**Background**
Dams, cooling ponds and large culverts fill with silt, and draining them stops the plant. Our buyer is an integrator who equips one site at a time with a tracked underwater dredging crawler. The integrator adds its own console, tether reel and discharge hose, and will choose another machine if ours needs adapters or workshop repairs.

**Goals**
- Work in 20 m of fresh water, sealed to IP68.
- Clear a strip at least 950 mm wide, down to 100 mm below its tracks.
- Send slurry ashore against at least 14 m of head, passing grit up to 8 mm and keeping larger stones out of the pump.
- Dredge at 4 m/min or slower and travel at 13 m/min or faster.
- Climb a 15-degree launching ramp in air while dragging 1 kN of hose and tether.
- Show the pilot all four sides, and turn a 1 kg imaging sonar full circle and through at least 80 degrees of tilt.
- Let wear parts be changed on site with hand tools.

**Constraints**
- At most 2,200 mm long, 1,350 mm wide and 1,550 mm high with the sonar; at most 950 kg dry, for the trailer.
- Mean ground pressure at most 30 kPa in air.
- An overhead guard that takes a 1 kN knock.
- Supply: 380 V three-phase, 13 kW, through an 80 m tether with an M24 x 1.5 connector (phases, earth, data) and a strength member on a shackle with a 16 mm pin.
- Discharge: DN50 flange, four 18 mm holes on a 125 mm circle. Sonar: four M4 holes on 80 x 50 mm.
- Volume: 50 a year. Build cost: at most EUR 45,000 without the sonar, with at most EUR 5,000 of special tooling.
- The maker is a plate and welding shop with a small machine room. Its laser cuts up to 13 mm.

## Design

**What the ramp and the silt ask**

I expect 864 kg, or 8.5 kN. On the ramp that needs 2.2 kN for the slope, about 0.8 kN for rolling at 10 %, and 1 kN for the hose: 4.0 kN, or 2.0 kN a track. The sprocket has 17 teeth of 72 mm pitch, so its pitch radius is 195 mm and each side needs 390 N m.

The belts are 180 mm wide and rest on 972 mm. At the 950 kg limit they press with 27 kPa. Belts of 150 mm would press with 32 kPa and fail.

**One oil supply for the slow drives**

At 15 m/min a sprocket turns at 12 r/min. An electric motor of 1,450 r/min would need about 120:1 there and 36:1 at the auger, with its own seals and a 380 V plug at each place. Oil motors turn slowly with little or no gearing and stall against a relief valve, so one 7.5 kW submerged power unit feeds tracks, auger and lift.

Each track has a bought 80 cm3 motor with a 5:1 planetary hub and a brake. At 14 MPa it gives 80 x 14 / 6.28 x 5 = 890 N m in theory and about 750 in practice. I rate it at 700. Fast travel takes 4.9 l/min a side and the auger 12.6, together 22.4 of the 25 l/min supplied.

**A full-width mouth inside 1,350 mm**

A bare nozzle would clear only its own width. An auger of 230 mm gathers silt from both sides to a strainer casing, in line with the slurry pump. The pump rides on the deck, because one ashore could suck at most 1 bar, about 10 m.

The auger motor (315 cm3) sits in a drum inside the left end of the head. Outside that end it would add about 180 mm to the present 1,215 mm and break the width limit. The price is about 210 mm of mouth at that end with no flight behind it.

A cross-port valve at 110 bar limits a jam: 315 x 11 / 6.28 x 0.85 = 470 N m. The bearing at the far end takes the thrust, so the motor takes none.

The casing's sides are four half sieves with 152 slots, 8 mm wide. Their 125 cm2 is over three times the area of the suction spigot. Stones that the sieves refuse are carried round by wipers to two 50 mm openings in the hood's floor.

**Reaching below the tracks**

Two arms hinge under the deck, 320 mm ahead of the machine's origin. Hinged ahead of the belts instead, the same arms would make it about 400 mm longer, past 2,200 mm. Two cylinders of 40 mm bore lift the head on a lever of 144 mm at worst: 2 x 17.6 kN x 0.144 m = 5.1 kN m in theory, which I rate at 3.5, against about 0.9 for a head of some 134 kg. Fully lowered, the cutting edge stands 140 mm below the track floor.

A tube of 88.9 x 3 mm ties the arms, so that a stone under one end of the lip twists the head less. A 12.7 mm bar stiffens the lip.

That bar is welded in, and if gravel wore it, the head would have to go to a workshop. A separate cutting edge of 9.5 mm plate takes the wear instead. It lies under the hood's floor, reaches 8 mm ahead of it, and hangs on eight countersunk M8 screws in the bar. The front lifts before half the machine's weight, 4.2 kN, bears on one stone. Spread over 16 mm, that would bend the plate at 4,200 x 8 / (16 x 9.5 x 9.5 / 6) = 140 MPa; plate of 6.35 mm would see about 310 and yield. But 1.5 mm behind its bevelled edge it is only 3 mm thick and would yield at 4,200 x 1.5 / (16 x 3 x 3 / 6) = 262 MPa; the 1.5 mm edge must become 3 mm. Both tracks at 700 N m push with 7.2 kN. If two screws took it all, they would see 7,200 / (2 x 36.6) = 98 MPa in shear, where 304 yields at about 118.

**Twenty metres of water**

At 2 bar an unsupported tank wall of 4.76 mm, 283 mm high, would see about 350 MPa, where 304 stainless yields at 205. Thicker walls cost mass. I let the water press on the oil instead, through a bellows whose lid moves 40 mm each way and takes up about 1.5 litres. The 58-litre tank needs about 1.3 for 30 K of warming. Valves and electronics share an oil-filled box with a spring compensator.

Rollers and idlers run on greased 6205 bearings behind two lip seals and a flinger. The lips run on hardened 420 sleeves that can be replaced.

**Plate, tube and bar**

Fifty machines a year and EUR 5,000 of tooling rule out castings of our own. Track beams, tank, hood and arms are laser-cut 304 plate, welded; deck frame and guard are sawn square tube, 41.3 x 3 mm. Mild steel is cheaper, but gravel strips its paint and it then rusts. The sprockets (19 mm), idlers (30 mm) and pivot lugs (38 mm) exceed our laser, so they are plasma-cut and machined. Shafts, hubs and rollers are turned. The mast's housings are aluminium, turned and milled, to keep weight off the top.

**Turning the sonar**

The mast is fixed: at its highest tilt the sonar reaches 1,372 mm, so no folding joint is needed. The pan motor stands beside the axis and drives through an 18:38 gear pair, which leaves a 12 mm bore for the leads. A motor on the axis would block them. Tilt uses a 40:1 worm that locks itself. The sonar's weight asks about 1.1 N m of the 15 available; the rest covers the bracket, seal drag and water.

**Leads, hoses and access**

The tether's pull goes to an eye on the deck and not to its plug. Each duty has its own connector shell, so no plug fits a wrong socket. The suction hose hangs free between two spigots angled for a wide bend.

Weldments are painted first. Pumps go on the deck, then the valve box slides in under the front bar with 8.7 mm to spare. The tank, running gear and belts follow, then the head, mast, lamps and hoses. On site, four screws free the grid, and the half sieves come off with the auger's shaft in place. The cutting edge comes off downward with a hex key, once the head is fully raised, which leaves about 400 mm under the edge, and propped.

**Against the brief**

- Length 1,980 mm, width 1,215, height 1,372: met at the worst head and sonar positions.
- Mass 864 kg, 9 % under the limit but with assumed masses for some bought units: not shown until weighed with its oil. Mean ground pressure 24 kPa: met.
- Depth and IP68: to be tested, above all the bought electronics in oil at 2 bar.
- Strip: the mouth is 1,071 mm wide, but the flights span only 825, and silt beside them must move sideways unaided; to be tested. Depth of cut 140 mm: met.
- Slurry: paint narrows the 8 mm slots, so 8 mm grit is not shown to pass; they must stay bare and be gauged. The pump is rated at 15.7 m on water, but sieves, hose and heavy slurry take part of that, so the 14 m is to be tested. At 2 m/s, 22 m of DN50 hose take the 1.7 m to spare; a longer one must be wider.
- Travel 15 m/min: met. Creep at 4 m/min: to be tested, as the motors then turn at only 16 r/min.
- Ramp: torque met, 390 of 700 N m. Grip needs a friction of 0.39 and is to be tested on wet concrete.
- View: four cameras and four lamps; sonar 360 and 90 degrees: met. Neither axis has a hard stop, so the controller must hold the range.
- Guard: if one post took 1 kN at the top of the bridges, 544 mm above the deck plate, 1,000 x 544 / 5,170 = 105 MPa, against 205 at yield; met. The mast, cameras and lamps, and the outer flanks of tank, valve box and power unit, stand outside it; the buyer must say if that will do.
- Power: 10.5 kW at 85 % efficiency plus about 0.5 is 12.9 kW. This leaves no margin for tether loss, which must be worked out, and is to be tested.
- Tether (M24 x 1.5, 18 mm eye), flange (18 mm holes on 125) and sonar faces (M4 on 80 x 50): met. Hand-tool service: met for the grid and for the cutting edge, which eight screws hold; changing sieves, flights, seals and belts is to be tried.
- Cost and tooling: not costed. Standard stock, bought drives and the absence of patterns serve them.

Some weak spots stay open. The grid admits stones of 38 mm, which can wedge in the 28 mm between flight and hood and are freed by reversing; its columns must stand 36 mm apart, not 48. One stone at a flight's rim may bend it, so its plate must be sized for the jam torque. The idlers have no recoil spring, so a stone in the belt loads it hard; each must be given one. Greasing the hubs lets a little grease into the water; the buyer has yet to allow it.

design.py (build123d, millimetres) builds the pieces and their assembly, and ends with product, the parts list, where each made piece names the folder of its shop programs. Its other words: bodies: what moves as one, the first standing still; joins: how the copies of a body hold; joints: a tree, each at 0 in the pose drawn; loops: pins that close a linkage; couples: gears, screws, belts and cables; rolls: how it runs on the floor; springs: their two ends; cables: drawn only; order: each copy with the way it comes from, and how far; show: about six seconds of the product at work; along: threaded on before the wire is fixed; digs: goes into the ground; yearly: how many are made in a year; spec: the ratings, loads, sizes and flows of such a product; drives: what moves each axis; tools: tool points with their payload. Part 1 of 6:

FILE: design.py
"""Tracked underwater dredging crawler. +x is its left side, -y is forward, and the head stands raised."""

from functools import cache
from math import acos, atan2, cos, degrees, dist, hypot, pi, radians, sin, sqrt, tan

from build123d import *


# ---------------------------------------------------------------- stock and threads
T3, T5, T6, T10, T13, T19 = 3.04, 4.76, 6.35, 9.53, 12.7, 19.05
TUBE, TUBE_WALL = 41.275, 3
BIG, BIG_WALL = 76.2, 4
GASKET, GASKET_FITTED = 3, 2.4
PITCH = {3: 0.5, 4: 0.7, 5: 0.8, 6: 1, 8: 1.25, 10: 1.5, 12: 1.75, 16: 1.5, 18: 1.5, 20: 1.5, 24: 1.5}  # from M16 up: fine threads of ports and sockets
PLUG_PITCH = {8: 1, 12: 1.5, 18: 1.5}  # DIN 906 sealing plugs
CLEAR = {3: 3.4, 4: 4.5, 5: 5.5, 6: 6.6, 8: 9, 10: 11, 12: 13.5, 16: 17}
HEAD = {3: 5.5, 4: 7, 5: 8.5, 6: 10, 8: 13, 10: 16, 12: 18}
KEY = {3: 2.5, 4: 3, 5: 4, 6: 5, 8: 6, 10: 8, 12: 10}
LEAD, SLIP, PRESS = 0.5, 0.04, 0.01  # lead-in chamfer; play of a slip fit, off the shaft; grip of a bearing seat in aluminium
CORD, GROOVE_W, GROOVE_H = 2, 2.65, 1.6  # O-rings of the hubs and the mast
BEARINGS = {"6205": (25, 52, 15, 33.6), "6005": (25, 47, 12, 31.8), "6804": (20, 32, 7, 23.8), "6000": (10, 26, 8, 14.9), "22205": (25, 52, 18, 33.6)}  # bore, outside, width, inner ring
SEAL_W, WASHER_T = 7, 1.6
CLAMP_GAP = 0.5  # a shaft ends short of what its end screw clamps

# ---------------------------------------------------------------- tracks
GAUGE, AXLE_Z, SPROCKET_Y = 455, 220, 470
BELT_W, BELT_R, BELT_BASE, LINK, LINKS, TEETH = 180, 185, 17, 72, 44, 17
CENTRES = (LINKS - TEETH) * LINK / 2
IDLER_Y = SPROCKET_Y - CENTRES
ROLLER_R, ROLLER_PITCH, ROLLER_Y, CARRIER_Y = 75, 196, -24, -40
ROLLER_Z, CARRIER_Z = AXLE_Z - BELT_R + ROLLER_R, AXLE_Z + BELT_R - ROLLER_R
ROLLERS = [(ROLLER_Y + k * ROLLER_PITCH, ROLLER_Z) for k in (-1, 0, 1)] + [(CARRIER_Y, CARRIER_Z)]
BEAM_HALF, BEAM_LOW, BEAM_TOP, BEAM_FRONT, BEAM_BOX, BEAM_END, NOTCH = 50, 172, 278, -612, -262, 250, 12
BEAM_IN, BEAM_FLOOR = BEAM_HALF - T6, BEAM_LOW + NOTCH
SLOT_FRONT, SLOT_REAR, SLACKEN = -575, -447, 40
TINE_END, TINE_ROOT, TINE_TIP = -445, 19, 30  # the webs run on beside the idler, and stiffen its fork
AXLE_D, BEARING_D, BEARING_W, BOSS_D = 25, 52, 15, 32
GLAND_R, HORN_PLAY = AXLE_D / 2 + GROOVE_H, 3  # an O-ring seals each sleeve to its axle; the belt's horns run between the roller wheels
HOUSING_D, HOUSING_FLANGE, FLANGE_T, HOUSING_BOLTS, BRACKET_X = 64, 90, 6, 38.5, 32
HUB_SEAL_W, FLINGER_D, FLINGER_T, LABYRINTH, HUB_GAP = 5, 56, 3, 0.5, 1  # two lip seals a side, behind a flinger that runs in the housing's mouth
NIPPLE_DEPTH, GREASE_WAY, NIPPLE_LEAN, IDLER_FLANGE_R, IDLER_FLANGE_T = 6, 3, 20, 47, 13  # the idler's grease nipple leans away from its web
WHEEL_IN, WHEEL_OUT, WHEEL_DISH, WHEEL_HOLES, WHEEL_HOLE_D, WHEEL_HOLE_R = 52, 86, 3, 10, 22, 50
WHEEL_FACE, WHEEL_CAP, CAP_T, EYE_CAP = WHEEL_OUT - WHEEL_DISH, 44, 7, 32
RIM_HALF, WEB_HALF, RIM_R, IDLER_HOLES, IDLER_HOLE_D, IDLER_HOLE_R, IDLER_SCREWS = 15, 9, 152, 8, 46, 96, 6
EYE_X, EYE_W, EYE_LENGTH, LUG_Y = 68, 19, 200, -380
EYE_FACE, SLOT_W, SLEEVE_END = EYE_X + EYE_W / 2, 29.4, BEAM_IN - 0.25
IDLER_SEAT, SHOULDER_R = 14, 23  # bearing shoulders, from the middle
SEAL_SLEEVE = SLEEVE_END - IDLER_SEAT - BEARING_W
ROLLER_SEAT = WHEEL_IN + WHEEL_DISH - SEAL_SLEEVE - BEARING_W
HUB_D, HUB_BOLTS, HUB_SCREWS, TOOTH_R = 204, 115, 9, 202
CASE_D, CASE_FACE, CASE_END, CASE_BOLTS, CASE_SCREWS, CASE_PORTS = 160, 52, 150, 92, 8, [(-22, 25), (22, 25), (-22, -25), (22, -25)]

# ---------------------------------------------------------------- chassis
DECK_HALF, DECK_FRONT, DECK_REAR, DECK_LOW = 545, -530, 380, 470
DECK_TOP = DECK_LOW + TUBE
FLOOR = DECK_TOP + T5
POST_X, POST_YS, CROSS_Z = 215, (-215, 110), 230
CROSS_LENGTH, UPRIGHT_LENGTH = 2 * (GAUGE - BEAM_HALF), DECK_LOW - T6 - CROSS_Z - BIG / 2
DECK_END, DECK_SIDE = (2 * DECK_HALF - TUBE, 45, -45), (DECK_REAR - DECK_FRONT - TUBE, 45, -45)  # length, mitres
DECK_CROSS, DECK_BRACE = 2 * (DECK_HALF - TUBE), POST_YS[0] - DECK_FRONT - 1.5 * TUBE
DECK_WINDOWS = [(-185, 185, -480, -245), (-450, -296, -480, -260), (-495, -190, 140, 330), (-100, 50, 140, 285), (40, 190, -185, -20)]  # for the lift hoses, and to shed silt and weight

# ---------------------------------------------------------------- guard frame
FRAME_TOP = 958
FRAME_Z = FRAME_TOP - TUBE / 2
NOSE_X, NOSE_Y, SIDE_X, SIDE_FRONT, SIDE_REAR, TAIL_Y = 282, -567, 454, -241, 267, 410
SKEW = degrees(atan2(SIDE_X - NOSE_X, SIDE_FRONT - NOSE_Y))
TAIL_X = SIDE_X - (TAIL_Y - SIDE_REAR) * tan(radians(SKEW))
BLUNT, SHARP = (90 - SKEW) / 2, SKEW / 2
FRONT_BAR, REAR_BAR, SIDE_BAR = (2 * NOSE_X, BLUNT, -BLUNT), (2 * TAIL_X, BLUNT, -BLUNT), (SIDE_REAR - SIDE_FRONT, SHARP, -SHARP)
FRONT_CORNER = ((SIDE_FRONT - NOSE_Y) / cos(radians(SKEW)), BLUNT, -SHARP)
REAR_CORNER = ((TAIL_Y - SIDE_REAR) / cos(radians(SKEW)), SHARP, -BLUNT)
SPINE, RIB, TIE, POST = TAIL_Y - NOSE_Y - TUBE, SIDE_X - POST_X - TUBE, 2 * POST_X - TUBE, FRAME_TOP - TUBE - FLOOR
BRIDGE_Z, BRIDGE_HALF, BRIDGE_SLOPE = 1039, 90, 36
BRIDGE_TOP = (2 * BRIDGE_HALF, -BRIDGE_SLOPE / 2, BRIDGE_SLOPE / 2)
BRIDGE_LEG = ((BRIDGE_Z - FRAME_TOP) / sin(radians(BRIDGE_SLOPE)), -BRIDGE_SLOPE / 2, 90 - BRIDGE_SLOPE)
CROSS_PLATE_H, STAY_XS, STAY_Z, CABLE_WINDOW = 70, (30, -136), 928, (62, 184, 895, 917)
CROSS_PLATE_Y = POST_YS[0] - TUBE / 2 + T6
FRONT_PAIR, SIDE_PAIR, REAR_PAIR = (16, 100), (268, 346), (338, 422)  # camera and lamp, from the start of their bar
STAND_H, STAND_R, SWIVEL_Z, SWIVEL_R, FORK_W, FORK_FLOOR, SPOT_FACE, OPTIC_Z = 27, 12, 19, 8, 10, 10, 9.5, 44
CAMERA_AIM, LAMP_AIM = (0, 21, 0, 21), (-10, 21, 10, 21)  # degrees down: front, left, rear, right
CAMERA_BACK, LAMP_BACK, PLUG_L, TIE_X, TIE_Y, REAR_TIE_XS = 42, 56, 44, -243, -436, (135, 102, 74, -83, -93)

# ---------------------------------------------------------------- oil tank and its bellows
TANK_IN, TANK_OUT, TANK_FRONT, TANK_BACK, TANK_TAIL, TANK_TOP, TANK_SHELF = 238, 545, -510, 30, 366, 815, 589
TANK_X, TANK_W = (TANK_IN + TANK_OUT) / 2, TANK_OUT - TANK_IN - 2 * T5
TANK_BASE = DECK_TOP + T10
TANK_FLOOR = TANK_BASE + T6
TANK_BOLTS = [(x, y) for y in (TANK_FRONT - 10, TANK_TAIL + 10) for x in (266, 520)]
MID_PAD_Y, PAD_HALF, PAD_EDGES, DECK_STUD = -226, 25, (-10, 39), (DECK_HALF - TUBE / 2, POST_YS[0])
HATCH_YS, HATCH_Z, HATCH_R, HATCH_OPEN, HATCH_BOLTS, HATCH_SCREWS = (-366, -93), 671, 127, 94, 114, 10
HATCH_SEAL_R, HATCH_CORD, HATCH_GROOVE_W, HATCH_GROOVE_H = 101.75, 3.5, 4.8, 2.7
RISERS, RISER_H, FILLER, FILLER_D, FILLER_H, TANK_TAB = [(360, -147), (380, -85), (400, -45)], 70, (400, -302), 50.8, 46, (395, 724)
SUCTION_PORT, PORT_D, TANK_DRAIN = (-40, 660), 24, (290, 300)  # the drain lies inboard of the track
BELLOWS_X, BELLOWS_Y, BELLOWS_LOW, BELLOWS_H, BELLOWS_FLANGE, BELLOWS_BORE = 390, 205, 636, 162, 153, 100
NECK_R, BELLOWS_BOLTS, BACKING_T, RAIL_Z, RAIL_D = 122, 140, 10, 892, 12.7
BEAD, BELLOWS_STROKE, STOP_PIN, STOP_PIN_L = 1.5, 40, 4, 20  # the lid stands at mid-stroke, and takes up 1.5 litres each way
NECK_H, LID_TOP = BELLOWS_LOW - T10 - TANK_SHELF, BELLOWS_LOW + BELLOWS_H + T6
POST_FOOT, LID_LOW = BELLOWS_LOW + BACKING_T, BELLOWS_LOW + BELLOWS_H - BACKING_T
RAIL_POST, STOP_ZS = RAIL_Z - RAIL_D / 2 - POST_FOOT, (LID_LOW - BELLOWS_STROKE - STOP_PIN / 2, LID_TOP + BELLOWS_STROKE + STOP_PIN / 2)

# ---------------------------------------------------------------- valve box
BOX_X, BOX_Y, BOX_L, BOX_W, BOX_TOP, BOX_RIM, BOX_PITCH, LEG_H = -288, -385, 484, 250, 880, 18, 67, 90
BOX_BASE = FLOOR + LEG_H
BOX_FLOOR = BOX_BASE + T10
BOX_SEAT = BOX_FLOOR + GASKET_FITTED
BOX_WALL = BOX_TOP - T5 - BOX_SEAT - T6
BOX_BOLTS = [(k * BOX_PITCH, s * (BOX_W + BOX_RIM) / 2) for s in (-1, 1) for k in (-3.5, -2.5, -1.5, -0.5, 0.5, 1.5, 2.5, 3.5)]
BOX_BOLTS += [(s * (BOX_L + BOX_RIM) / 2, k * 80) for s in (-1, 1) for k in (-1, 0, 1)]
LEGS = [(x, y) for x in (-190, 20) for y in (-80, 80)]
SMALL_PORTS = [(-207, 226), (-207, 176), (180, 70), (-82, 226), (8, 226), (140, 116), (128, 176), (-145, 226)]  # two cameras, sonar, two lamps, mast, depth and oil feed
MAINS_PORTS = [(x, 180) for x in (-86, -36, 14)]  # power unit, tether and slurry pump
HAND_H, HAND_ROUND, HAND_RIM, HAND_STUD = 110, 15, 18, 16  # a hand hole to each side of the tray
HAND_L, HAND_X = 3 * BOX_PITCH - HAND_RIM, -BOX_PITCH / 2  # its studs stand between the flange's screws
HAND_Z, END_HAND_Z = 81, 172  # in the back wall for the board and the contactors; in the outer end for the modem and the switch
HAND_STUDS = [(k * BOX_PITCH, n * (HAND_H + HAND_RIM) / 2) for k in (-1.5, -0.5, 0.5, 1.5) for n in (-1, 0, 1) if n or abs(k) > 1]
SPLITTER, SPLITTER_H = (205, 35), 28  # it passes 8.7 under the front bar
BOX_BLEED, BOX_DRAIN, EARTH_FLOOR, EARTH_WALL, BOND_X, BOND_YS = (-150, 80), (12, -30), (5, 60), (75, 110), -420, (-275, -225)
BLOCK_X, BLOCK_W, BLOCK_L, BLOCK_H, STATION, GALLERY_X, GALLERY_Z, WORK_PORT_X = 123, 140, 235, 50.8, 50, 33, 28, 16
FEED_Y, SANDWICH_H, CROSS_DEPTH = 92, 40, BLOCK_W / 2 + 4
STATIONS = [k * STATION - FEED_Y for k in range(4)]  # auger, lift, left track, right track
CAVITY = [(20, 14), (18.5, 46), (15, 67)]  # diameters and depths for the relief cartridge
NG6_BOLTS, NG6_PT, NG6_AB = [(-21.5, -15.5), (-21.5, 15.5), (19, -16.25), (19, 16.25)], 10.4, (-8.8, 8.7)  # ISO 4401 size 03
BLOCK_BOLTS = [(x, y) for x in (-61, 61) for y in (-90, 0, 90)]
BLOCK_WINDOW, PORT_DEPTH, OIL_WAY, SHORT_DROP, LONG_DROP = (98, 216), 13, 6.3, 28, 58
TRAY_X, TRAY_W, TRAY_FOOT, TRAY_H, TRAY_BEND = -132, 220, 105, 235, 4
TRAY_BOLTS = [(x, y) for x in (50, 95) for y in (-101, 101)]
SUPPLY_Z, SUPPLY_BOLTS, LINK_Z, LINK_YS, LINK_BOLTS = 70, [(y, z) for y in (-75, 75) for z in (-25, 25)], 178, (-55, 55), [(-20, 0), (20, 0)]
CONTACTOR_X, CONTACTOR_YS, CONTACTOR_BOLTS = 62, (-55, 0, 55), [(-25, 0), (25, 0)]
BOARD_L, BOARD_W, BOARD_T, BOARD_Z, STANDOFF = 200, 100, 1.6, 175, 12
BOARD_BOLTS = [(x, y) for x in (-95, 0, 95) for y in (-45, 45)]
COIL_PLUGS = [(x, -40) for x in (-82, -66, -50, -34, -18, 14, 28, 42, 56, 70, 84)]  # eight valve coils, two contactors and the lamp relay
BOARD_PLUGS = {"supply": (-78, 40), "modem": (-34, 42), "depth": (-14, 42), "pressure": (14, 42), "mast": (62, 42)}

# ---------------------------------------------------------------- pumps
PUMP_X, PUMP_Y, PUMP_H, PUMP_BOLTS, OUTLET_X, OUTLET_Y, OUTLET_Z = -90, -90, 365, 60, 75, 150, 60
PUMP_Z = FLOOR + GASKET_FITTED
PIPE_D, PIPE_WALL, PIPE_LENGTH, PIPE_BOLTS, SADDLE_Y = 60.325, 3.9, 360, 35, 310  # 2 inch pipe
SUCTION_D, SUCTION_BORE, ELBOW_R, SPIGOT_L = 76.2, 70, 95, 90  # DN65
ELBOW_TURN, PORT_TURN = 80, 17  # both spigots point so that the suction hose bends to R500 at the least, over the whole lift
POWER_X, POWER_Y, POWER_L, POWER_Z, POWER_BOLTS = -385, -200, 390, 132, [(x, y) for x in (-80, 80) for y in (70, 260)]
POWER_GLAND, POWER_VENT, OIL_INLET, OIL_OUTLET, OIL_DRAIN, PUMP_GLAND = (0, 290, 267), (0, 365, 222), (85, 480, 132), (85, 425, 174), (0, 520, 222), (-118, 0, 282)
CAN_AT, CAN_H, CAN_BOLTS, TETHER_AT, TETHER_Z = (130, 290), 290, [(-35, 0), (35, 0)], (-140, 355), 50
CAN_PORTS, SHELL_L, CUFF_L, HOSE_D = [(0, 0), (0, -36)], 80, 45, 88
FILTER_AT, FILTER_BOLTS, FILTER_PORT = (160, 40), [(-25, 0), (25, 0)], (46, 25)

# ---------------------------------------------------------------- head, with y to the rear and z up its mouth
AUGER_Y, AUGER_Z, LEAN = -1030, 424, 19
HOOD_R, FLARE, HOOD_FLAT, GRID_HALF = 143, 10, 197, 550
STRIP_IN, GRID_PLAY = GRID_HALF - T5, 2 * WASHER_T  # washers take up the play beside the hood, as many as the weldments leave room for
END_X = STRIP_IN - GRID_PLAY
HOOD_HALF = END_X - T6
CASING_X, CASING_W, CASING_R, PORT_HOLE, SIEVE_SLOT = -90, 155, 118, (76.3, 78), (12, 8)  # the pump passes 8
CASING_LEG = sqrt(HOOD_R**2 - CASING_R**2)
CASING_IN, SHAFT_HOLE = CASING_W - 4 * T6, 58.8  # between the sieve frames
SIEVE_RINGS, SLOT_PITCH, SIEVE_SEAM, SIEVE_BOLTS, SIEVE_SCREWS = [(45, 6), (61, 8), (77, 11), (93, 13)], 20, 0.5, 108, 6  # radius, and slots in each half
WINDOW_R, FRAME_HUB_R, MULLION, FRAME_REACH = 100, 38, 20, 30  # the frames carry the sieves, and stiffen the hood from lip bar to roof
STONE_PORT, STONE_PORT_Y, STONE_PORT_ROUND = 50, 164, 8  # an opening in the floor beside each sieve passes all that the grid does
STONE_PORTS = [(CASING_X + s * (CASING_W + STONE_PORT) / 2, STONE_PORT_Y) for s in (1, -1)]
LIP_W, LIP_LAND, LIP_BEVEL = 100, 1.5, 45  # stiffening bar inside the lower lip
LIP_RUN = (T13 - LIP_LAND) / tan(radians(LIP_BEVEL))
EDGE_BACK, EDGE_NOSE = LIP_W / 2, (T10 - LIP_LAND) / tan(radians(LIP_BEVEL))  # cutting edge under the lower lip
EDGE_BOLTS = [(x, 30) for x in range(-490, 491, 140)]  # clear of the grid's stops
DRUM_X, DRUM_R, COVER_R, COVER_BOLTS, COVER_SCREWS, COVER_TURN, COVER_SLOT_R = 350, 115, 136, 122, 8, 14, 64
MOTOR_SPIGOT, MOTOR_BOLTS, MOTOR_SHAFT, MOTOR_KEY = 82.55, 53.2, 32, (10, 19.3)  # SAE A two-bolt flange
SHAFT_D, SLEEVE_D, SLEEVE_WALL, SLEEVE_L, SLEEVE_GAP, FLIGHT_R, FLIGHT_PITCH, FLIGHTS = 50.8, PIPE_D, PIPE_WALL, 333, 6, 115, 130, 5  # 1.7 of play takes up the pipe's tolerance and weld bow
FLIGHT_T, FLIGHT_BORE, FLIGHT_TURN = T5, SLEEVE_D / 2 + 0.2, 179.2  # half a turn, less the root gap of the seam
CROSS_BOLTS = [(SLEEVE_L + s * FLIGHT_PITCH) / 2 for s in (-1, 1)]  # between the flights
SLEEVE_XS = (CASING_X + CASING_W / 2 + SLEEVE_GAP, CASING_X - CASING_W / 2 - SLEEVE_GAP - SLEEVE_L)
FLIGHT_START, WIPER_R, WIPER_GAP, WIPER_W = 4, 138, 2, 37.5  # a wiper stands a quarter turn before each flight's end
SHAFT_END, SHAFT_L, SOCKET_DEPTH, KEYWAY_L, END_FLOAT = -544, 890, 58, 48, 4.5  # the tail bearing takes all the thrust, and the motor none
TAIL_D, TAIL_FLANGE, TAIL_BOLTS, TAIL_T, TAIL_FLOAT = 70, 134, 58, 12, 8  # the housing is set where the shaft points
TAIL_BEARING, TAIL_SHOULDER, RING_PLAY, SHAFT_CAP, SHAFT_CAP_T = BEARINGS["22205"][2], 3, 0.1, 33, 10
TAIL_COVER_R, TAIL_COVER_T, TAIL_COVER_BOLTS, TAIL_RECESS, TAIL_GROOVE = 49, 8, 40, 2.5, 3
TAIL_SLEEVE, TAIL_FACE = SEAL_SLEEVE + TAIL_SHOULDER, CLAMP_GAP - END_X - SHAFT_END  # the bearing's outer face, from that of the hood's end
TAIL_JOURNAL = TAIL_BEARING + TAIL_SLEEVE - CLAMP_GAP
GRID_Y, STRIP_W, GRID_TOP, GRID_LOW, BAR_D = -197, 50, 178, -169, 9.525
ROWS, ROW_TOP, ROW_PITCH, COLUMNS, COLUMN_PITCH, SPIKE_L = 7, 156, 50.5, 22, 48, 26
COLUMN_L, EDGE_W = GRID_TOP - GRID_LOW - 2 * T5, 27.5
GRID_STOPS = (-270, 0, 270)  # behind the grid's lower edge
GRID_SCREW, STRIP_HOLES = (-157, -109), [(-161, z) for z in (-134, -62, 10)]
TAB_X, TAB_W, TAB_FRONT, TAB_REAR, TAB_HOLE, TAB_SLOT = 10 * COLUMN_PITCH, 30, 32, 44, 28, 17  # the grid's upper edge hangs under the hood's lip
TAB_KNEE = HOOD_FLAT - (GRID_TOP - T5 - HOOD_R * cos(radians(FLARE))) / sin(radians(FLARE))  # from the lip's edge
GUARD_Y, GUARD_OUT, GUARD_BEND_Y, GUARD_REAR, GUARD_LOW, GUARD_TOP, GUARD_STEP, GUARD_CORNER = -186, 100, -45, 52, 42, 148, 130, 10
GUARD_ANGLE = degrees(atan2(GUARD_OUT, GUARD_BEND_Y - GUARD_Y))
LINE_D, LINE_WALL, LINE_R, LINE_RUN, LINE_BEND, LINE_RISE, LINE_YS, LINE_LEANS = 12.7, 1.6, 32, 27, 105, 32, (-13, 27), (10, 2)  # steel lines to the auger motor
MOTOR_L, STEM_L, LINE_SEAT = 168, 45, 8  # stems bring its ports out through the cover
LINE_START = DRUM_X + T13 + MOTOR_L + STEM_L - LINE_SEAT

# ---------------------------------------------------------------- lift
PIVOT, RAM_FOOT, RAM_EYE, ARM_GAP, PIN_D = (-320, 395), (-305, 228), (-720, 385), 48, 25
LUG_T, BUSH_D, BUSH_FLANGE, PIN_GRIP, KEEPER_R = 38.1, 32, 4.7, ARM_GAP + 2 * T6, 18.5
RAM_LENGTH, RAM_ANGLE = dist(RAM_FOOT, RAM_EYE), degrees(atan2(RAM_FOOT[0] - RAM_EYE[0], RAM_EYE[1] - RAM_FOOT[1]))
UPRIGHT_FACE = POST_YS[0] - BIG / 2
HOLDER_X, HOLDER_Y, HOLDER_BOLTS = 20, UPRIGHT_FACE - T10, [(-28, 0), (28, 0)]
LIFT_RANGE = [-10 - LEAN, 25 - LEAN]
TORQUE_D, TORQUE_WALL, TORQUE_AT, TORQUE_L, CHEEK_WRAP = 88.9, 3, (-862, 315), 2 * POST_X + ARM_GAP + 4 * T6, 65  # a tube through all four cheeks, which clasp the hood to each side of its middle

# ---------------------------------------------------------------- sonar mast
MAST_Y, TILT_Z, FOOT_R, FOOT_BOLTS, FOOT_SCREWS, FOOT_SOCKETS = -531, 1208, 55, 49.8, 6, [(-11, 25.5), (-20.5, -1)]
CAN_D, CAN_WALL, CAN_BORE, CAN_L, LIP, SPIGOT, CAN_SCREW = 88.9, 4.76, 80, 142, 8, 15, 5
CAN_MOUTH, MOUTH_L, MOUTH_RAMP = 81.5, 7, 2  # the O-ring passes the screw holes untouched
MAST_Z = FRAME_TOP + T6
COLUMN_Z = MAST_Z + LIP
PAN_TOP, PAN_HEAD_H, PAN_SKIRT = COLUMN_Z + CAN_L + LIP, 34, 1
PAN_LOW = PAN_TOP - PAN_HEAD_H
PAN_FACE = PAN_LOW - PAN_SKIRT
MODULE, PINION_TEETH, GEAR_TEETH, GEAR_W, GEAR_HUB, BACKLASH = 0.8, 18, 38, 10, 8, 0.04
PAN_OFFSET, PILLAR, PILLAR_R, PILLAR_TURN, MOTOR_BOLT_R = MODULE * (PINION_TEETH + GEAR_TEETH) / 2, 19, 29, 60, 13
MOTOR_PIN, MOTOR_FLAT, GEAR_SEAT = 6, 2.5, 2  # a gearmotor's shaft and its flat; depth of the set screws in the pan shaft
GEARHEAD_D, PAN_GEARHEAD, TILT_GEARHEAD, DC_MOTOR_D, DC_MOTOR_L, ENCODER_D, ENCODER_L = 32, 50, 43, 25, 55, 22, 21  # four stages and three
TERMINAL_R, TERMINAL_L, PAN_TURN = 14.6, 6, 3 * 360 / GEAR_TEETH  # the pan drive stands three teeth round, between two of the can's screws
WELL_D, WELL_BORE, WELL_H, WELL_FLOOR, WELL_OFFSET, CAP_WELL = 37, 31, 36, 4, PAN_OFFSET - 2, (40, 18)  # the motors reach into the foot and the cap
JOURNAL, JOURNAL_SEAT, JOURNAL_L, PIN_PLAY, BRACKET_BOLTS = 10, 12, 5, 0.1, [(28, -13.5), (28, 13.5)]  # the pinion runs in a bush on each side
WRAP_X, WRAP_D, WRAP_BORE, WRAP_R, WRAP_PITCH, WRAP_PATH = -2, 24, 18, 78, 14, [(-516, 866), (-516, 786), (-290, 786), (-230, 814)]
HEAD_HALF, HEAD_DEEP, HEAD_UP, HEAD_DOWN, WORM_DROP, CHAMBER_D, WORM_BORE = 48, 49, 48, 84, 42, 68, 30
PAN_FLANGE, PAN_RECESS, PAN_BOLTS, PAN_SPIGOT, WIRE_Z, GROMMET_D = 56, 5, 22, 20, -66, 10
PAN_LEAD, PAN_LEAD_ANGLE = 1.5, 30  # leads the pan shaft's O-ring in
PAN_BEARING, WORM_BEARING = BEARINGS["6005"][2], BEARINGS["6000"][2]
SEAT_R = {code: (sizes[1] - PRESS) / 2 for code, sizes in BEARINGS.items()}
RING_PLAY = 0.01  # the worm cap's seat is H7, and slides over its bearing
DISC_R, SIDE_T, SIDE_SPIGOT, SIDE_BOLTS, TILT_D, TILT_HALF = 45, 6, 14, 39.5, 20, 57.5
HUB_FACE, HUB_T, HUB_SCREW, CHEEK_BOLTS, BOOT_Z, SADDLE_Z = 62, 7.5, 5.5, 39, -17, 70
WORM_CAP_R, WORM_CAP_T, WORM_CAP_BOLTS, WORM_SEAT, ADAPTER_BOLTS, FACE_SEAL_R, WHEEL_PIN_X = 23, 7, 19, 32, 30, 38, 15
SADDLE_BOLTS, SONAR_BOLTS = (-34, 34), [(x, y) for x in (-40, 40) for y in (-25, 25)]

# name: standard, thread, length
SCREWS = {
    "Housing screw": ("ISO4762", 6, 12), "Idler screw": ("ISO4762", 6, 25), "Axle screw": ("ISO10642", 8, 20), "Drive screw": ("ISO4762", 10, 25),
    "Sprocket screw": ("ISO4762", 10, 35), "Deck screw": ("ISO4762", 8, 16), "Pump screw": ("ISO4762", 10, 20), "Pipe screw": ("ISO4017", 8, 25),
    "Stay screw": ("ISO4762", 10, 25), "Tank screw": ("ISO4762", 8, 16), "Hatch screw": ("ISO4762", 8, 20), "Bellows bolt": ("ISO4017", 8, 30),
    "Box screw": ("ISO4762", 6, 16), "Manifold screw": ("ISO4762", 6, 20), "Valve screw": ("ISO4762", 5, 70), "Stack screw": ("ISO4762", 5, 110), "Keeper screw": ("ISO4762", 6, 12),
    "Tray screw": ("ISO4762", 4, 8), "Unit screw": ("ISO10642", 4, 10), "Board screw": ("ISO4762", 3, 8),
    "Motor screw": ("ISO4762", 12, 25), "Tail screw": ("ISO4762", 6, 30), "Cross bolt": ("ISO4762", 10, 80), "Cover screw": ("ISO4762", 6, 16),
    "Grid screw": ("ISO4762", 8, 25), "Holder screw": ("ISO4762", 6, 50), "Stand screw": ("ISO4762", 6, 12), "Swivel screw": ("ISO4762", 5, 20), "Foot screw": ("ISO10642", 4, 14),
    "Can screw": ("ISO10642", 3, 10), "Pillar screw": ("ISO4762", 4, 35), "Gearmotor screw": ("ISO10642", 3, 10), "Gear screw": ("ISO4026", 4, 6),
    "Mast screw": ("ISO10642", 4, 14), "Adapter screw": ("ISO4762", 4, 35), "Cheek screw": ("ISO4762", 4, 12), "Worm cap screw": ("ISO4762", 3, 14),
    "Boot screw": ("ISO4762", 6, 20), "Bracket screw": ("ISO10642", 4, 14), "Shaft screw": ("ISO10642", 12, 30), "Tail cover screw": ("ISO10642", 6, 16), "Sieve screw": ("ISO10642", 6, 12), "Edge screw": ("ISO10642", 8, 25),
}

# name: thread, shell across flats, length with its plug, insert. Each duty has a shell of its own, so that no plug fits a wrong socket.
CONNECTORS = {
    "Lamp socket": (16, 20, 40, "2 pins, 24 V 10 A"), "Network socket": (16, 22, 40, "6 pins, Ethernet and 24 V"), "Mast socket": (16, 24, 56, "12 pins, 24 V"),
    "Pump socket": (PORT_D, 30, 50, "4 pins, 600 V 10 A"), "Motor socket": (PORT_D, 33, 50, "4 pins, 600 V 25 A"), "Inlet socket": (PORT_D, 36, 50, "4 pins and a data pair, 600 V 32 A"),
}

# ---------------------------------------------------------------- helpers
SIDES = (1, -1)  # left, right
UP, DOWN, LEFT, FRONT = Location(), Rot(180, 0, 0), Plane.YZ.location, Plane.XZ.location  # where a piece's z points
RIGHT, REAR = Rot(0, 0, 180) * LEFT, Rot(0, 0, 180) * FRONT
OUT = {1: LEFT, -1: RIGHT}
ON, UNDER = (Align.CENTER, Align.CENTER, Align.MIN), (Align.CENTER, Align.CENTER, Align.MAX)
CUT = Mode.SUBTRACT


def polar(r, angle):
    return r * cos(radians(angle)), r * sin(radians(angle))


def circle_of(count, r, start=0):
    return [polar(r, start + 360 * k / count) for k in range(count)]


def around(count, r, start=0):
    """Places on a cylinder about z, each with its own z pointing outward."""
    return [Rot(0, 0, start + 360 * k / count) * Pos(r, 0) * LEFT for k in range(count)]


def outline(*corners):
    """A polygon in the open sketch. A third number chamfers that corner."""
    points = []
    for k, (u, v, *size) in enumerate(corners):
        here = Vector(u, v)
        near = [Vector(*corners[j % len(corners)][:2]) for j in (k - 1, k + 1)]
        points += [here + (other - here).normalized() * size[0] for other in near] if size else [here]
    Polygon(*[(p.X, p.Y) for p in points], align=None)


def area(u0, u1, v0, v1, radius=0, mode=Mode.ADD):
    with Locations(((u0 + u1) / 2, (v0 + v1) / 2)):
        RectangleRounded(u1 - u0, v1 - v0, radius, mode=mode) if radius else Rectangle(u1 - u0, v1 - v0, mode=mode)


def holes(d, places):
    with Locations(*places):
        Circle(d / 2, mode=CUT)


def rod(d, start, end, mode=Mode.ADD):
    with Locations((0, 0, start)):
        Cylinder(d / 2, end - start, align=ON, mode=mode)


def block(x0, x1, y0, y1, z0, z1, mode=Mode.ADD):
    with Locations(((x0 + x1) / 2, (y0 + y1) / 2, (z0 + z1) / 2)):
        Box(x1 - x0, y1 - y0, z1 - z0, mode=mode)


def drilled(d, depth):
    Cylinder(d / 2, depth, align=UNDER, mode=CUT)


def tapped(d, depth):
    """A blind thread, and the tap drill two pitches deeper."""
    drilled(d, depth)
    drilled(d - PITCH[d], depth + 2 * PITCH[d])


def countersunk(d, depth):
    """For an ISO 10642 head."""
    drilled(CLEAR[d], depth)
    Cone(CLEAR[d] / 2, 1.12 * d, 1.12 * d - CLEAR[d] / 2, align=UNDER, mode=CUT)


def groove(r, z, way=1):
    """Corners of an O-ring groove in a spigot of radius r, from z on."""
    floor = r + SLIP / 2 - GROOVE_H
    return [(r, z), (floor, z), (floor, z + way * GROOVE_W), (r, z + way * GROOVE_W)]


def flat(length, width, thickness):
    """A plain rectangle of plate, about its middle."""
    with BuildPart() as part:
        with BuildSketch():
            Rectangle(length, width)
        extrude(amount=thickness)
    return part.part


def bar(d, length, bore=0):
    """A length of round bar or tube along z."""
    with BuildPart() as part:
        with BuildSketch():
            Circle(d / 2)
            if bore:
                Circle(bore / 2, mode=CUT)
        extrude(amount=length)
    return part.part


def sleeve(d, bore, length, lead=LEAD):
    with BuildPart() as part:
        with BuildSketch(Plane.XZ):
            outline((bore / 2, 0, lead), (d / 2, 0, lead), (d / 2, length, lead), (bore / 2, length, lead))
        revolve(axis=Axis.Z)
    return part.part


def tube(length, start=0, end=0, size=TUBE, wall=TUBE_WALL, stands=()):
    """Square tube along x with mitred ends. At each stand: a screw hole above, and a hole for its head below."""
    with BuildPart() as part:
        with BuildSketch(Plane.YZ.offset(-size)):
            RectangleRounded(size, size, 1.5 * wall)
            RectangleRounded(size - 2 * wall, size - 2 * wall, 0.5 * wall, mode=CUT)
        extrude(amount=length + 2 * size)
        split(bisect_by=Plane((0, 0, 0), z_dir=polar(1, -start)), keep=Keep.TOP)
        split(bisect_by=Plane((length, 0, 0), z_dir=polar(1, -end)), keep=Keep.BOTTOM)
        for x in stands:
            with Locations((x, 0, 0)):
                rod(CLEAR[6], 0, size, CUT)
                rod(12, -size, 0, CUT)
    return part.part


def shell(r, length):
    """Sheet rolled to a ring of outer radius r, with a welded butt seam."""
    return bar(2 * r, length, 2 * (r - T3))


# ---------------------------------------------------------------- standard parts
@cache
def screw(name):
    standard, d, length = SCREWS[name]
    top = {"ISO4762": d, "ISO4017": 0.66 * d}.get(standard, 0)
    with BuildPart() as part:
        rod(d, -length, 0)
        if standard == "ISO4762":
            rod(HEAD[d], 0, d)
            chamfer(part.edges().sort_by(Axis.Z)[-1], d / 10)
        if standard == "ISO10642":
            Cone(d / 2, 1.12 * d, 0.62 * d, align=UNDER)
        with BuildSketch(Plane.XY.offset(top)):
            RegularPolygon({"ISO4762": KEY[d], "ISO4017": HEAD[d]}.get(standard, d / 2) / 2, 6, major_radius=False)
        extrude(amount=-top if standard == "ISO4017" else -0.45 * d, mode=Mode.ADD if standard == "ISO4017" else CUT)
    return part.part


@cache
def make_nut(d, flats, height):
    with BuildPart() as part:
        with BuildSketch():
            RegularPolygon(flats / 2, 6, major_radius=False)
            Circle(d / 2, mode=CUT)
        extrude(amount=height)
    return part.part


@cache
def make_washer():
    return bar(16, WASHER_T, 8.4)


@cache
def make_inner_ring(code):
    bore, _, width, shoulder = BEARINGS[code]
    return sleeve(shoulder, bore, width, 0.3)


@cache
def make_outer_ring(code):
    _, outside, width, shoulder = BEARINGS[code]
    return sleeve(outside, shoulder + 0.4, width, 0.3)


@cache
def make_lip_seal(shaft, bore, width=SEAL_W):
    """Its open side, +z, faces the water, which then presses the lip on. Its sprung lip and its rim are drawn as fitted"""
    lip = min(5, width - 1)
    with BuildPart() as part:
        with BuildSketch(Plane.XZ):
            outline((shaft / 2, lip), (shaft / 2 + 1.5, lip), (shaft / 2 + 1.5, 1.5), (bore / 2 - 1.5, 1.5), (bore / 2 - 1.5, width), (bore / 2, width), (bore / 2, 0), (shaft / 2 + 1, 0), (shaft / 2, lip - 2))
        revolve(axis=Axis.Z)
    return part.part


@cache
def make_grease_nipple(flush=False):
    """M6 x 1, with the cone head of DIN 71412 or the funnel of DIN 3405; its taper thread is drawn parallel"""
    with BuildPart() as part:
        with BuildSketch():
            RegularPolygon(3.5, 6, major_radius=False)
        extrude(amount=3)
        rod(6, -4.5, 0)
        if flush:
            Cone(1, 2.75, 3, align=ON, mode=CUT)
        else:
            with BuildSketch(Plane.XZ):
                outline((0, 3), (3, 3), (2.2, 6), (3.25, 7.5), (3.25, 8.5), (2, 10), (0, 10))
            revolve(axis=Axis.Z)
    return part.part


@cache
def make_plug(d, length):
    """DIN 906; its taper of 1:16 is drawn parallel"""
    with BuildPart() as part:
        rod(d, -length, 0)
        with BuildSketch():
            RegularPolygon(d / 4, 6, major_radius=False)
        extrude(amount=-length / 2, mode=CUT)
    return part.part


@cache
def make_earth_tag():
    """A ring terminal for M6; its crimp barrel points along x."""
    with BuildPart() as part:
        rod(12, 0, 1)
        block(0, 20, -2, 2, 0, 1)
        with Locations(Pos(11, 0, 3) * LEFT):
            rod(5.6, 0, 9)
        Hole(3.2)
    return part.part


@cache
def make_o_ring(bore, cord=CORD):
    with BuildPart() as part:
        Torus((bore + cord) / 2, cord / 2)
    return part.part


@cache
def make_socket(thread, d, length):
    """A bulkhead connector with its moulded plug; the thread points to -z."""
    with BuildPart() as part:
        with BuildSketch():
            RegularPolygon(d / 2, 6, major_radius=False)
        extrude(amount=length / 6)
        rod(thread, -thread * 0.8, 0)
        rod(0.9 * d, 0, 0.6 * length)
        with Locations((0, 0, 0.6 * length)):
            Cone(0.42 * d, 0.25 * d, 0.4 * length, align=ON)
    return part.part


def connector(name):
    return make_socket(*CONNECTORS[name][:3])


# ---------------------------------------------------------------- track frames
@cache
def make_beam_side():
    with BuildPart() as part:
        with BuildSketch():
            area(BEAM_FRONT, BEAM_END, BEAM_LOW, BEAM_TOP)
            area(SLOT_FRONT, SLOT_REAR, AXLE_Z - SLOT_W / 2, AXLE_Z + SLOT_W / 2, 8, CUT)
            for y, _ in ROLLERS[:3]:
                area(y - 52, y + 52, BEAM_LOW - NOTCH, BEAM_FLOOR, 4, CUT)
        extrude(amount=T6)
    return part.part


@cache
def make_beam_web():
    side = [(BEAM_IN, BEAM_END), (BEAM_IN, TINE_END), (TINE_TIP, TINE_END), (TINE_ROOT, BEAM_BOX - T6 - 2)]
    with BuildPart() as part:
        with BuildSketch() as plan:
            outline(*side, *[(-x, y) for x, y in side[::-1]])
            fillet(plan.vertices().sort_by_distance((0, BEAM_BOX))[:2], 6)
        extrude(amount=T6)
    return part.part


@cache
def make_bulkhead():
    """Closes the beam behind the idler; the hole floods and drains it."""
    with BuildPart() as part:
        with BuildSketch():
            area(-BEAM_IN, BEAM_IN, BEAM_FLOOR + T6, BEAM_TOP - T6)
            holes(12, [(0, BEAM_FLOOR + 20)])
        extrude(amount=T6)
    return part.part


@cache
def make_beam_end():
    with BuildPart() as part:
        with BuildSketch():
            area(-76, 76, 118, 358, 3)
        extrude(amount=T10)
    return part.part


@cache
def make_gusset():
    with BuildPart() as part:
        with BuildSketch():
            outline((0, 0), (0, 76), (-10, 76), (-80, 6), (-80, 0))
        extrude(amount=T6 / 2, both=True)
    return part.part


def bracket(drop, half):
    """Carries a roller housing, drop below its welded edge."""
    with BuildPart() as part:
        with BuildSketch():
            with BuildLine():
                Polyline((-48, 0), (-half, drop), (half, drop), (48, 0))
                ThreePointArc((48, 0), (0, -48), (-48, 0))
            make_face()
            holes(HOUSING_D + 0.5, [(0, 0)])
            holes(6, circle_of(3, HOUSING_BOLTS, -90))
        extrude(amount=T6 / 2, both=True)
    return part.part


@cache
def make_roller_bracket():
    return bracket(BEAM_FLOOR - ROLLER_Z, 68)


@cache
def make_carrier_bracket():
    return bracket(CARRIER_Z - BEAM_TOP, 58)


@cache
def make_tension_lug():
    reach = EYE_X - BEAM_HALF
    with BuildPart() as part:
        with BuildSketch():
            area(0, reach, -17, 17)
            with Locations((reach, 0)):
                Circle(17)
            holes(CLEAR[16], [(reach, 0)])
        extrude(amount=T10 / 2, both=True)
    return part.part


@cache
def make_drive_plate():
    reach = SPROCKET_Y - BEAM_END - T10
    with BuildPart() as part:
        with BuildSketch():
            with BuildLine():
                Polyline((0, -112), (-reach, -100), (-reach, 135), (0, 112))
                ThreePointArc((0, 112), (112, 0), (0, -112))
            make_face()
            holes(CASE_D + 0.6, [(0, 0)])
            holes(CLEAR[10], circle_of(CASE_SCREWS, CASE_BOLTS))
        extrude(amount=T13 / 2, both=True)
    return part.part


# ---------------------------------------------------------------- running gear
HUB_R, HEADS_R, IDLER_FLANGE_TOP = (HOUSING_D - SLIP) / 2, HOUSING_BOLTS + HEAD[6] / 2, WEB_HALF + IDLER_FLANGE_T
RIM_SLOPE = tan(radians(NIPPLE_LEAN))
ROLLER_NIPPLE, IDLER_NIPPLE = Pos(HUB_R, 0) * LEFT, Pos(HEADS_R + 5 * RIM_SLOPE, 0, IDLER_FLANGE_TOP - 5) * Rot(0, 90 - NIPPLE_LEAN, 0)


def mouth(r, z, way=1):
    """Corners of the mouth of a housing of radius r, round the flinger of a sleeve that ends at z: from its rim in to the seals' bore."""
    rim, recess, floor = z - way * HUB_GAP, FLINGER_D / 2 + LABYRINTH, z - way * (FLINGER_T + LABYRINTH)
    return [(r, rim, 1), (recess, rim), (recess, floor), (BEARING_D / 2, floor, 1)]


def housing(seat, flange, screws, nipple):
    """A cartridge for two 6205 bearings and four lip seals. Grease fills it, so that depth finds no air to squeeze, and spills out under the lips to flush the labyrinths."""
    side = [*mouth(HUB_R, seat + BEARING_W + SEAL_SLEEVE), (BEARING_D / 2, seat), (SHOULDER_R, seat)]
    with BuildPart() as part:
        with BuildSketch(Plane.XZ):
            outline(*flange, *side, *[(u, -v, *c) for u, v, *c in side[::-1]])
        revolve(axis=Axis.Z)
        with Locations(*circle_of(screws, HOUSING_BOLTS, -90)):
            Hole(CLEAR[6] / 2)
        with Locations(nipple):
            tapped(6, NIPPLE_DEPTH)
            drilled(GREASE_WAY, nipple.position.X - SHOULDER_R + GREASE_WAY)
    return part.part

@cache
def make_roller_housing():
    r, top = HOUSING_FLANGE / 2, BRACKET_X + FLANGE_T
    return housing(ROLLER_SEAT, [(HUB_R, BRACKET_X), (r, BRACKET_X, LEAD), (r, top, LEAD), (HUB_R, top)], 3, ROLLER_NIPPLE)


@cache
def make_idler_hub():
    r, top = IDLER_FLANGE_R, IDLER_FLANGE_TOP
    return housing(IDLER_SEAT, [(HUB_R, WEB_HALF), (r, WEB_HALF, LEAD), (r, top - (r - HEADS_R) / RIM_SLOPE), (HEADS_R, top), (HUB_R, top)], IDLER_SCREWS, IDLER_NIPPLE)


def axle(half, seat):
    """Full size under the bearings, a slip fit beyond them, and M8 in both ends."""
    r, end = AXLE_D / 2, (AXLE_D - SLIP) / 2
    side = [(0, half), (end, half, 1), (end, seat + BEARING_W + 1), (r, seat + BEARING_W)]
    with BuildPart() as part:
        with BuildSketch(Plane.XZ):
            outline(*side, *[(u, -v, *c) for u, v, *c in side[::-1]])
        revolve(axis=Axis.Z)
        with Locations(Pos(0, 0, half), Pos(0, 0, -half) * DOWN):
            tapped(8, 16)
    return part.part


@cache
def make_roller_axle():
    return axle(WHEEL_FACE - CLAMP_GAP, ROLLER_SEAT)


@cache
def make_idler_axle():
    return axle(EYE_FACE - CLAMP_GAP, IDLER_SEAT)


@cache
def make_roller_spacer():
    return sleeve(31, AXLE_D + 0.5, 2 * ROLLER_SEAT)


@cache
def make_idler_spacer():
    return sleeve(31, AXLE_D + 0.5, 2 * IDLER_SEAT)


def flinger_sleeve(length):
    """Hardened, and ground where the lips run. Its flinger closes the housing's mouth; the inner ring closes the recess for its O-ring"""
    bore, disc = (AXLE_D + 0.1) / 2, length - FLINGER_T
    with BuildPart() as part:
        with BuildSketch(Plane.XZ):
            outline((bore, GROOVE_W), (GLAND_R, GROOVE_W, LEAD), (GLAND_R, 0, 0.3), (BOSS_D / 2, 0, 1), (BOSS_D / 2, disc, LEAD),
                    (FLINGER_D / 2, disc, 0.3), (FLINGER_D / 2, length, 0.3), (bore, length, LEAD))
        revolve(axis=Axis.Z)
    return part.part


@cache
def make_seal_sleeve():
    """On a roller it lies against the wheel; on an idler its flinger slides on the inside of the beam."""
    return flinger_sleeve(SEAL_SLEEVE)


@cache
def make_slot_collar():
    """Slides in the beam's slot, and passes the end screw's squeeze from the eye to the inner rings. Its flange ties the fork's two sides together."""
    bore, neck, flange, end = (AXLE_D + 0.1) / 2, (SLOT_W - 0.4) / 2, T6 + 0.5, EYE_X - EYE_W / 2 - SLEEVE_END
    with BuildPart() as part:
        with BuildSketch(Plane.XZ):
            outline((bore, 0, 0.3), (neck, 0, 0.3), (neck, flange), (20, flange, LEAD), (20, end, LEAD), (bore, end, LEAD))
        revolve(axis=Axis.Z)
    return part.part


@cache
def make_roller_wheel():
    """Dished alike on both sides; the inner dish overhangs the housing's mouth"""
    side = [(ROLLER_R, WHEEL_OUT, 1.5), (ROLLER_R - 7, WHEEL_OUT), (ROLLER_R - 7 - WHEEL_DISH, WHEEL_FACE), (AXLE_D / 2, WHEEL_FACE, LEAD)]
    with BuildPart() as part:
        with BuildSketch(Plane.XZ):
            outline(*side, *[(u, WHEEL_IN + WHEEL_OUT - v, *c) for u, v, *c in side[::-1]])
        revolve(axis=Axis.Z)
        with PolarLocations(WHEEL_HOLE_R, WHEEL_HOLES):
            rod(WHEEL_HOLE_D, WHEEL_IN, WHEEL_OUT, CUT)
    return part.part


def cap(d, thickness=CAP_T, thread=8):
    with BuildPart() as part:
        with BuildSketch(Plane.XZ):
            outline((0, 0), (d / 2, 0, LEAD), (d / 2, thickness, 2), (0, thickness))
        revolve(axis=Axis.Z)
        with Locations((0, 0, thickness)):
            countersunk(thread, thickness)
    return part.part


@cache
def make_wheel_cap():
    return cap(WHEEL_CAP)


@cache
def make_pin_cap():
    return cap(EYE_CAP)


@cache
def make_idler():
    side = [(HOUSING_D / 2, WEB_HALF, 1), (RIM_R - RIM_HALF + WEB_HALF, WEB_HALF), (RIM_R, RIM_HALF), (BELT_R, RIM_HALF, 2)]
    with BuildPart() as part:
        with BuildSketch(Plane.XZ):
            outline(*side, *[(u, -v, *c) for u, v, *c in side[::-1]])
        revolve(axis=Axis.Z)
        with PolarLocations(IDLER_HOLE_R, IDLER_HOLES, 14):
            Hole(IDLER_HOLE_D / 2)
        with Locations(*circle_of(IDLER_SCREWS, HOUSING_BOLTS, -90)):
            Hole(3)
    return part.part


@cache
def make_eye_bolt():
    with BuildPart() as part:
        Sphere(20)
        Box(40, 40, EYE_W, mode=Mode.INTERSECT)
        with Locations(LEFT):
            rod(16, 14, EYE_LENGTH)
        Hole(AXLE_D / 2)
    return part.part


@cache
def make_sprocket():
    """The belt's core bars lie in the gaps, and the teeth stand in its windows."""
    with BuildSketch() as gap:
        outline((BELT_R, -17), (TOOTH_R + 10, -37), (TOOTH_R + 10, 37), (BELT_R, 17))
        fillet(gap.vertices().sort_by(Axis.X)[:2], 10)
    with BuildPart() as part:
        with BuildSketch():
            Circle(TOOTH_R)
            with PolarLocations(0, TEETH, 90 + 180 / TEETH):
                add(gap.sketch, mode=CUT)
            holes(HUB_D + 0.2, [(0, 0)])
            holes(CLEAR[10], circle_of(HUB_SCREWS, HUB_BOLTS))
        extrude(amount=T19 / 2, both=True)
    return part.part


@cache
def make_drive_case():
    with BuildPart() as part:
        with BuildSketch(Plane.XZ):
            outline((0, -CASE_END), (CASE_D / 2, -CASE_END, 8), (CASE_D / 2, -CASE_FACE), (HUB_D / 2, -CASE_FACE), (HUB_D / 2, -36), (60, -36), (60, 40), (0, 40))
        revolve(axis=Axis.Z)
        with Locations(*CASE_PORTS):
            rod(22, -CASE_END - 18, -CASE_END)
        with Locations(*[Pos(*p, -CASE_FACE) * DOWN for p in circle_of(CASE_SCREWS, CASE_BOLTS)]):
            drilled(10, 16)
    return part.part


@cache
def make_drive_hub():
    with BuildPart() as part:
        with BuildSketch(Plane.XZ):
            outline((60.05, -35.9), (HUB_D / 2, -35.9), (HUB_D / 2, -26), (126, -26), (126, -T19 / 2), (HUB_D / 2, -T19 / 2), (HUB_D / 2, 78, 2), (96, 78), (96, 85, 2), (0, 85), (0, 40.1), (60.05, 40.1))
        revolve(axis=Axis.Z)
        with PolarLocations(68, 3, 100):  # oil plugs
            rod(16, 85, 88)
        with BuildSketch(Plane.XY.offset(88)), PolarLocations(68, 3, 100):
            RegularPolygon(3, 6, major_radius=False)
        extrude(amount=-5, mode=CUT)
        with Locations(*circle_of(HUB_SCREWS, HUB_BOLTS)):
            rod(10, -26, 0, CUT)
    return part.part


def on_belt(s):
    """The place on the belt's inner face s mm round its pitch line from the top of the sprocket: x along, y outward, z across."""
    half = LINKS * LINK / 2
    flip, s = divmod(s % (2 * half), half)
    wrap = half - CENTRES
    here = Pos(CENTRES / 2, 0) * Rot(0, 0, -180 * min(s / wrap, 1)) * Pos(max(s - wrap, 0), BELT_R)
    return Rot(0, 0, 180 * flip) * here


@cache
def make_track():
    """Staggered lugs outside, a window and two guide horns to each link."""
    high, inner, outer = AXLE_Z - BELT_R, RIM_HALF + 2, WHEEL_IN - HORN_PLAY
    with BuildPart() as lug:
        with BuildSketch(Plane.XY.offset(15)):
            outline((-21, 12), (21, 12), (13, high), (-13, high))
        extrude(amount=BELT_W / 2 - 15)
        split(bisect_by=Plane((0, high, BELT_W / 2 - 14), z_dir=(0, 1, 0.6)), keep=Keep.BOTTOM)
    with BuildPart() as horns:
        with BuildSketch(Plane.XY.offset(inner), Plane.XY.offset(-outer)):
            outline((-13, 3), (-7, -22), (7, -22), (13, 3))
        extrude(amount=outer - inner)
    bars = [(k + 0.5) * LINK for k in range(LINKS)]
    with BuildPart() as part:
        with BuildSketch():
            SlotCenterToCenter(CENTRES, 2 * (BELT_R + BELT_BASE))
            SlotCenterToCenter(CENTRES, 2 * BELT_R, mode=CUT)
        extrude(amount=BELT_W / 2, both=True)
        with Locations(*[on_belt(s + LINK / 2) for s in bars]):
            Box(42, 2 * high, 26, mode=CUT)
        with Locations(*[on_belt(s) for s in bars]):
            add(horns.part)
        with Locations(*[on_belt(s + side * LINK / 4) * Rot(0, 90 - side * 90, 0) for s in bars for side in SIDES]):
            add(lug.part)
    return part.part


# ---------------------------------------------------------------- chassis and guard frame
@cache
def make_cross_member():
    return tube(CROSS_LENGTH, size=BIG, wall=BIG_WALL)


@cache
def make_valve_pad():
    with BuildPart() as part:
        with BuildSketch():
            RectangleRounded(80, 60, 4)
            holes(6, HOLDER_BOLTS)
        extrude(amount=T10)
    return part.part


@cache
def make_upright():
    return tube(UPRIGHT_LENGTH, size=BIG, wall=BIG_WALL)


@cache
def make_upright_cap():
    with BuildPart() as part:
        with BuildSketch():
            RectangleRounded(BIG + 12, BIG + 12, 6)
            holes(8, [(27, 27)])
        extrude(amount=T6)
    return part.part


@cache
def make_deck_end():
    return tube(*DECK_END)


@cache
def make_deck_side():
    return tube(*DECK_SIDE)


@cache
def make_deck_cross():
    return tube(DECK_CROSS)


@cache
def make_deck_brace():
    return tube(DECK_BRACE)


DECK_BOLTS = [(BOX_X + x, BOX_Y + y) for x, y in LEGS] + [(CAN_AT[0] + x, CAN_AT[1] + y) for x, y in CAN_BOLTS] + [(PUMP_X + OUTLET_X + x, SADDLE_Y) for x in (-30, 30)]
DECK_BOLTS += [(FILTER_AT[0] + x, FILTER_AT[1] + y) for x, y in FILTER_BOLTS]
PUMP_HOLES = [(x, y) for x in (-PUMP_BOLTS, PUMP_BOLTS) for y in (-PUMP_BOLTS, PUMP_BOLTS)]
HEAVY_BOLTS = [(PUMP_X + x, PUMP_Y + y) for x, y in PUMP_HOLES] + [(POWER_X + x, POWER_Y + y) for x, y in POWER_BOLTS]


@cache
def make_deck_plate():
    with BuildPart() as part:
        with BuildSketch():
            area(-DECK_HALF + 6, TANK_IN - 1, DECK_FRONT + 6, DECK_REAR - 6, 4)
            for window in DECK_WINDOWS:
                area(*window, 20, CUT)
            holes(SUCTION_BORE, [(PUMP_X, PUMP_Y)])
            holes(CLEAR[8], DECK_BOLTS)
            holes(CLEAR[10], HEAVY_BOLTS)
        extrude(amount=T5)
    return part.part


def tank_seat(*xs):
    with BuildPart() as part:
        with BuildSketch():
            area(xs[0] - PAD_HALF, xs[-1] + PAD_HALF, *PAD_EDGES)
            holes(8, [(x, 0) for x in xs])
        extrude(amount=T10)
    return part.part


@cache
def make_tank_sill():
    return tank_seat(*[x for x, _ in TANK_BOLTS[:2]])


@cache
def make_tank_pad():
    return tank_seat(0)


@cache
def make_middle_pad():
    return flat(TUBE, 44, T10)


@cache
def make_tether_plate():
    with BuildPart() as part:
        with BuildSketch():
            outline((-40, 0), (40, 0), (40, TETHER_Z + 32, 16), (-40, TETHER_Z + 32, 16))
            holes(PORT_D, [(0, TETHER_Z)])
        extrude(amount=T6)
    return part.part


@cache
def make_tether_shell():
    """Screws on the tail of the tether's socket and is cast full of polyurethane, over the splices and the jacket of the onward cable"""
    with BuildPart() as part:
        with BuildSketch():
            RegularPolygon(18, 6, major_radius=False)
        extrude(amount=12)
        rod(34, 12, SHELL_L - 24)
        with Locations((0, 0, SHELL_L - 24)):
            Cone(17, 10, 24, align=ON)
        rod(PORT_D, 0, 14, CUT)
    return part.part


@cache
def make_tether_eye():
    """The tether's aramid member is shackled here, so that its plug carries no pull"""
    with BuildPart() as part:
        with BuildSketch():
            area(0, 36, -20, 20)
            with Locations((36, 0)):
                Circle(20)
            holes(18, [(36, 0)])
        extrude(amount=T13 / 2, both=True)
    return part.part


@cache
def make_post():
    return tube(POST)


@cache
def make_front_bar():
    return tube(*FRONT_BAR, stands=FRONT_PAIR)


@cache
def make_rear_bar():
    return tube(*REAR_BAR, stands=REAR_PAIR)
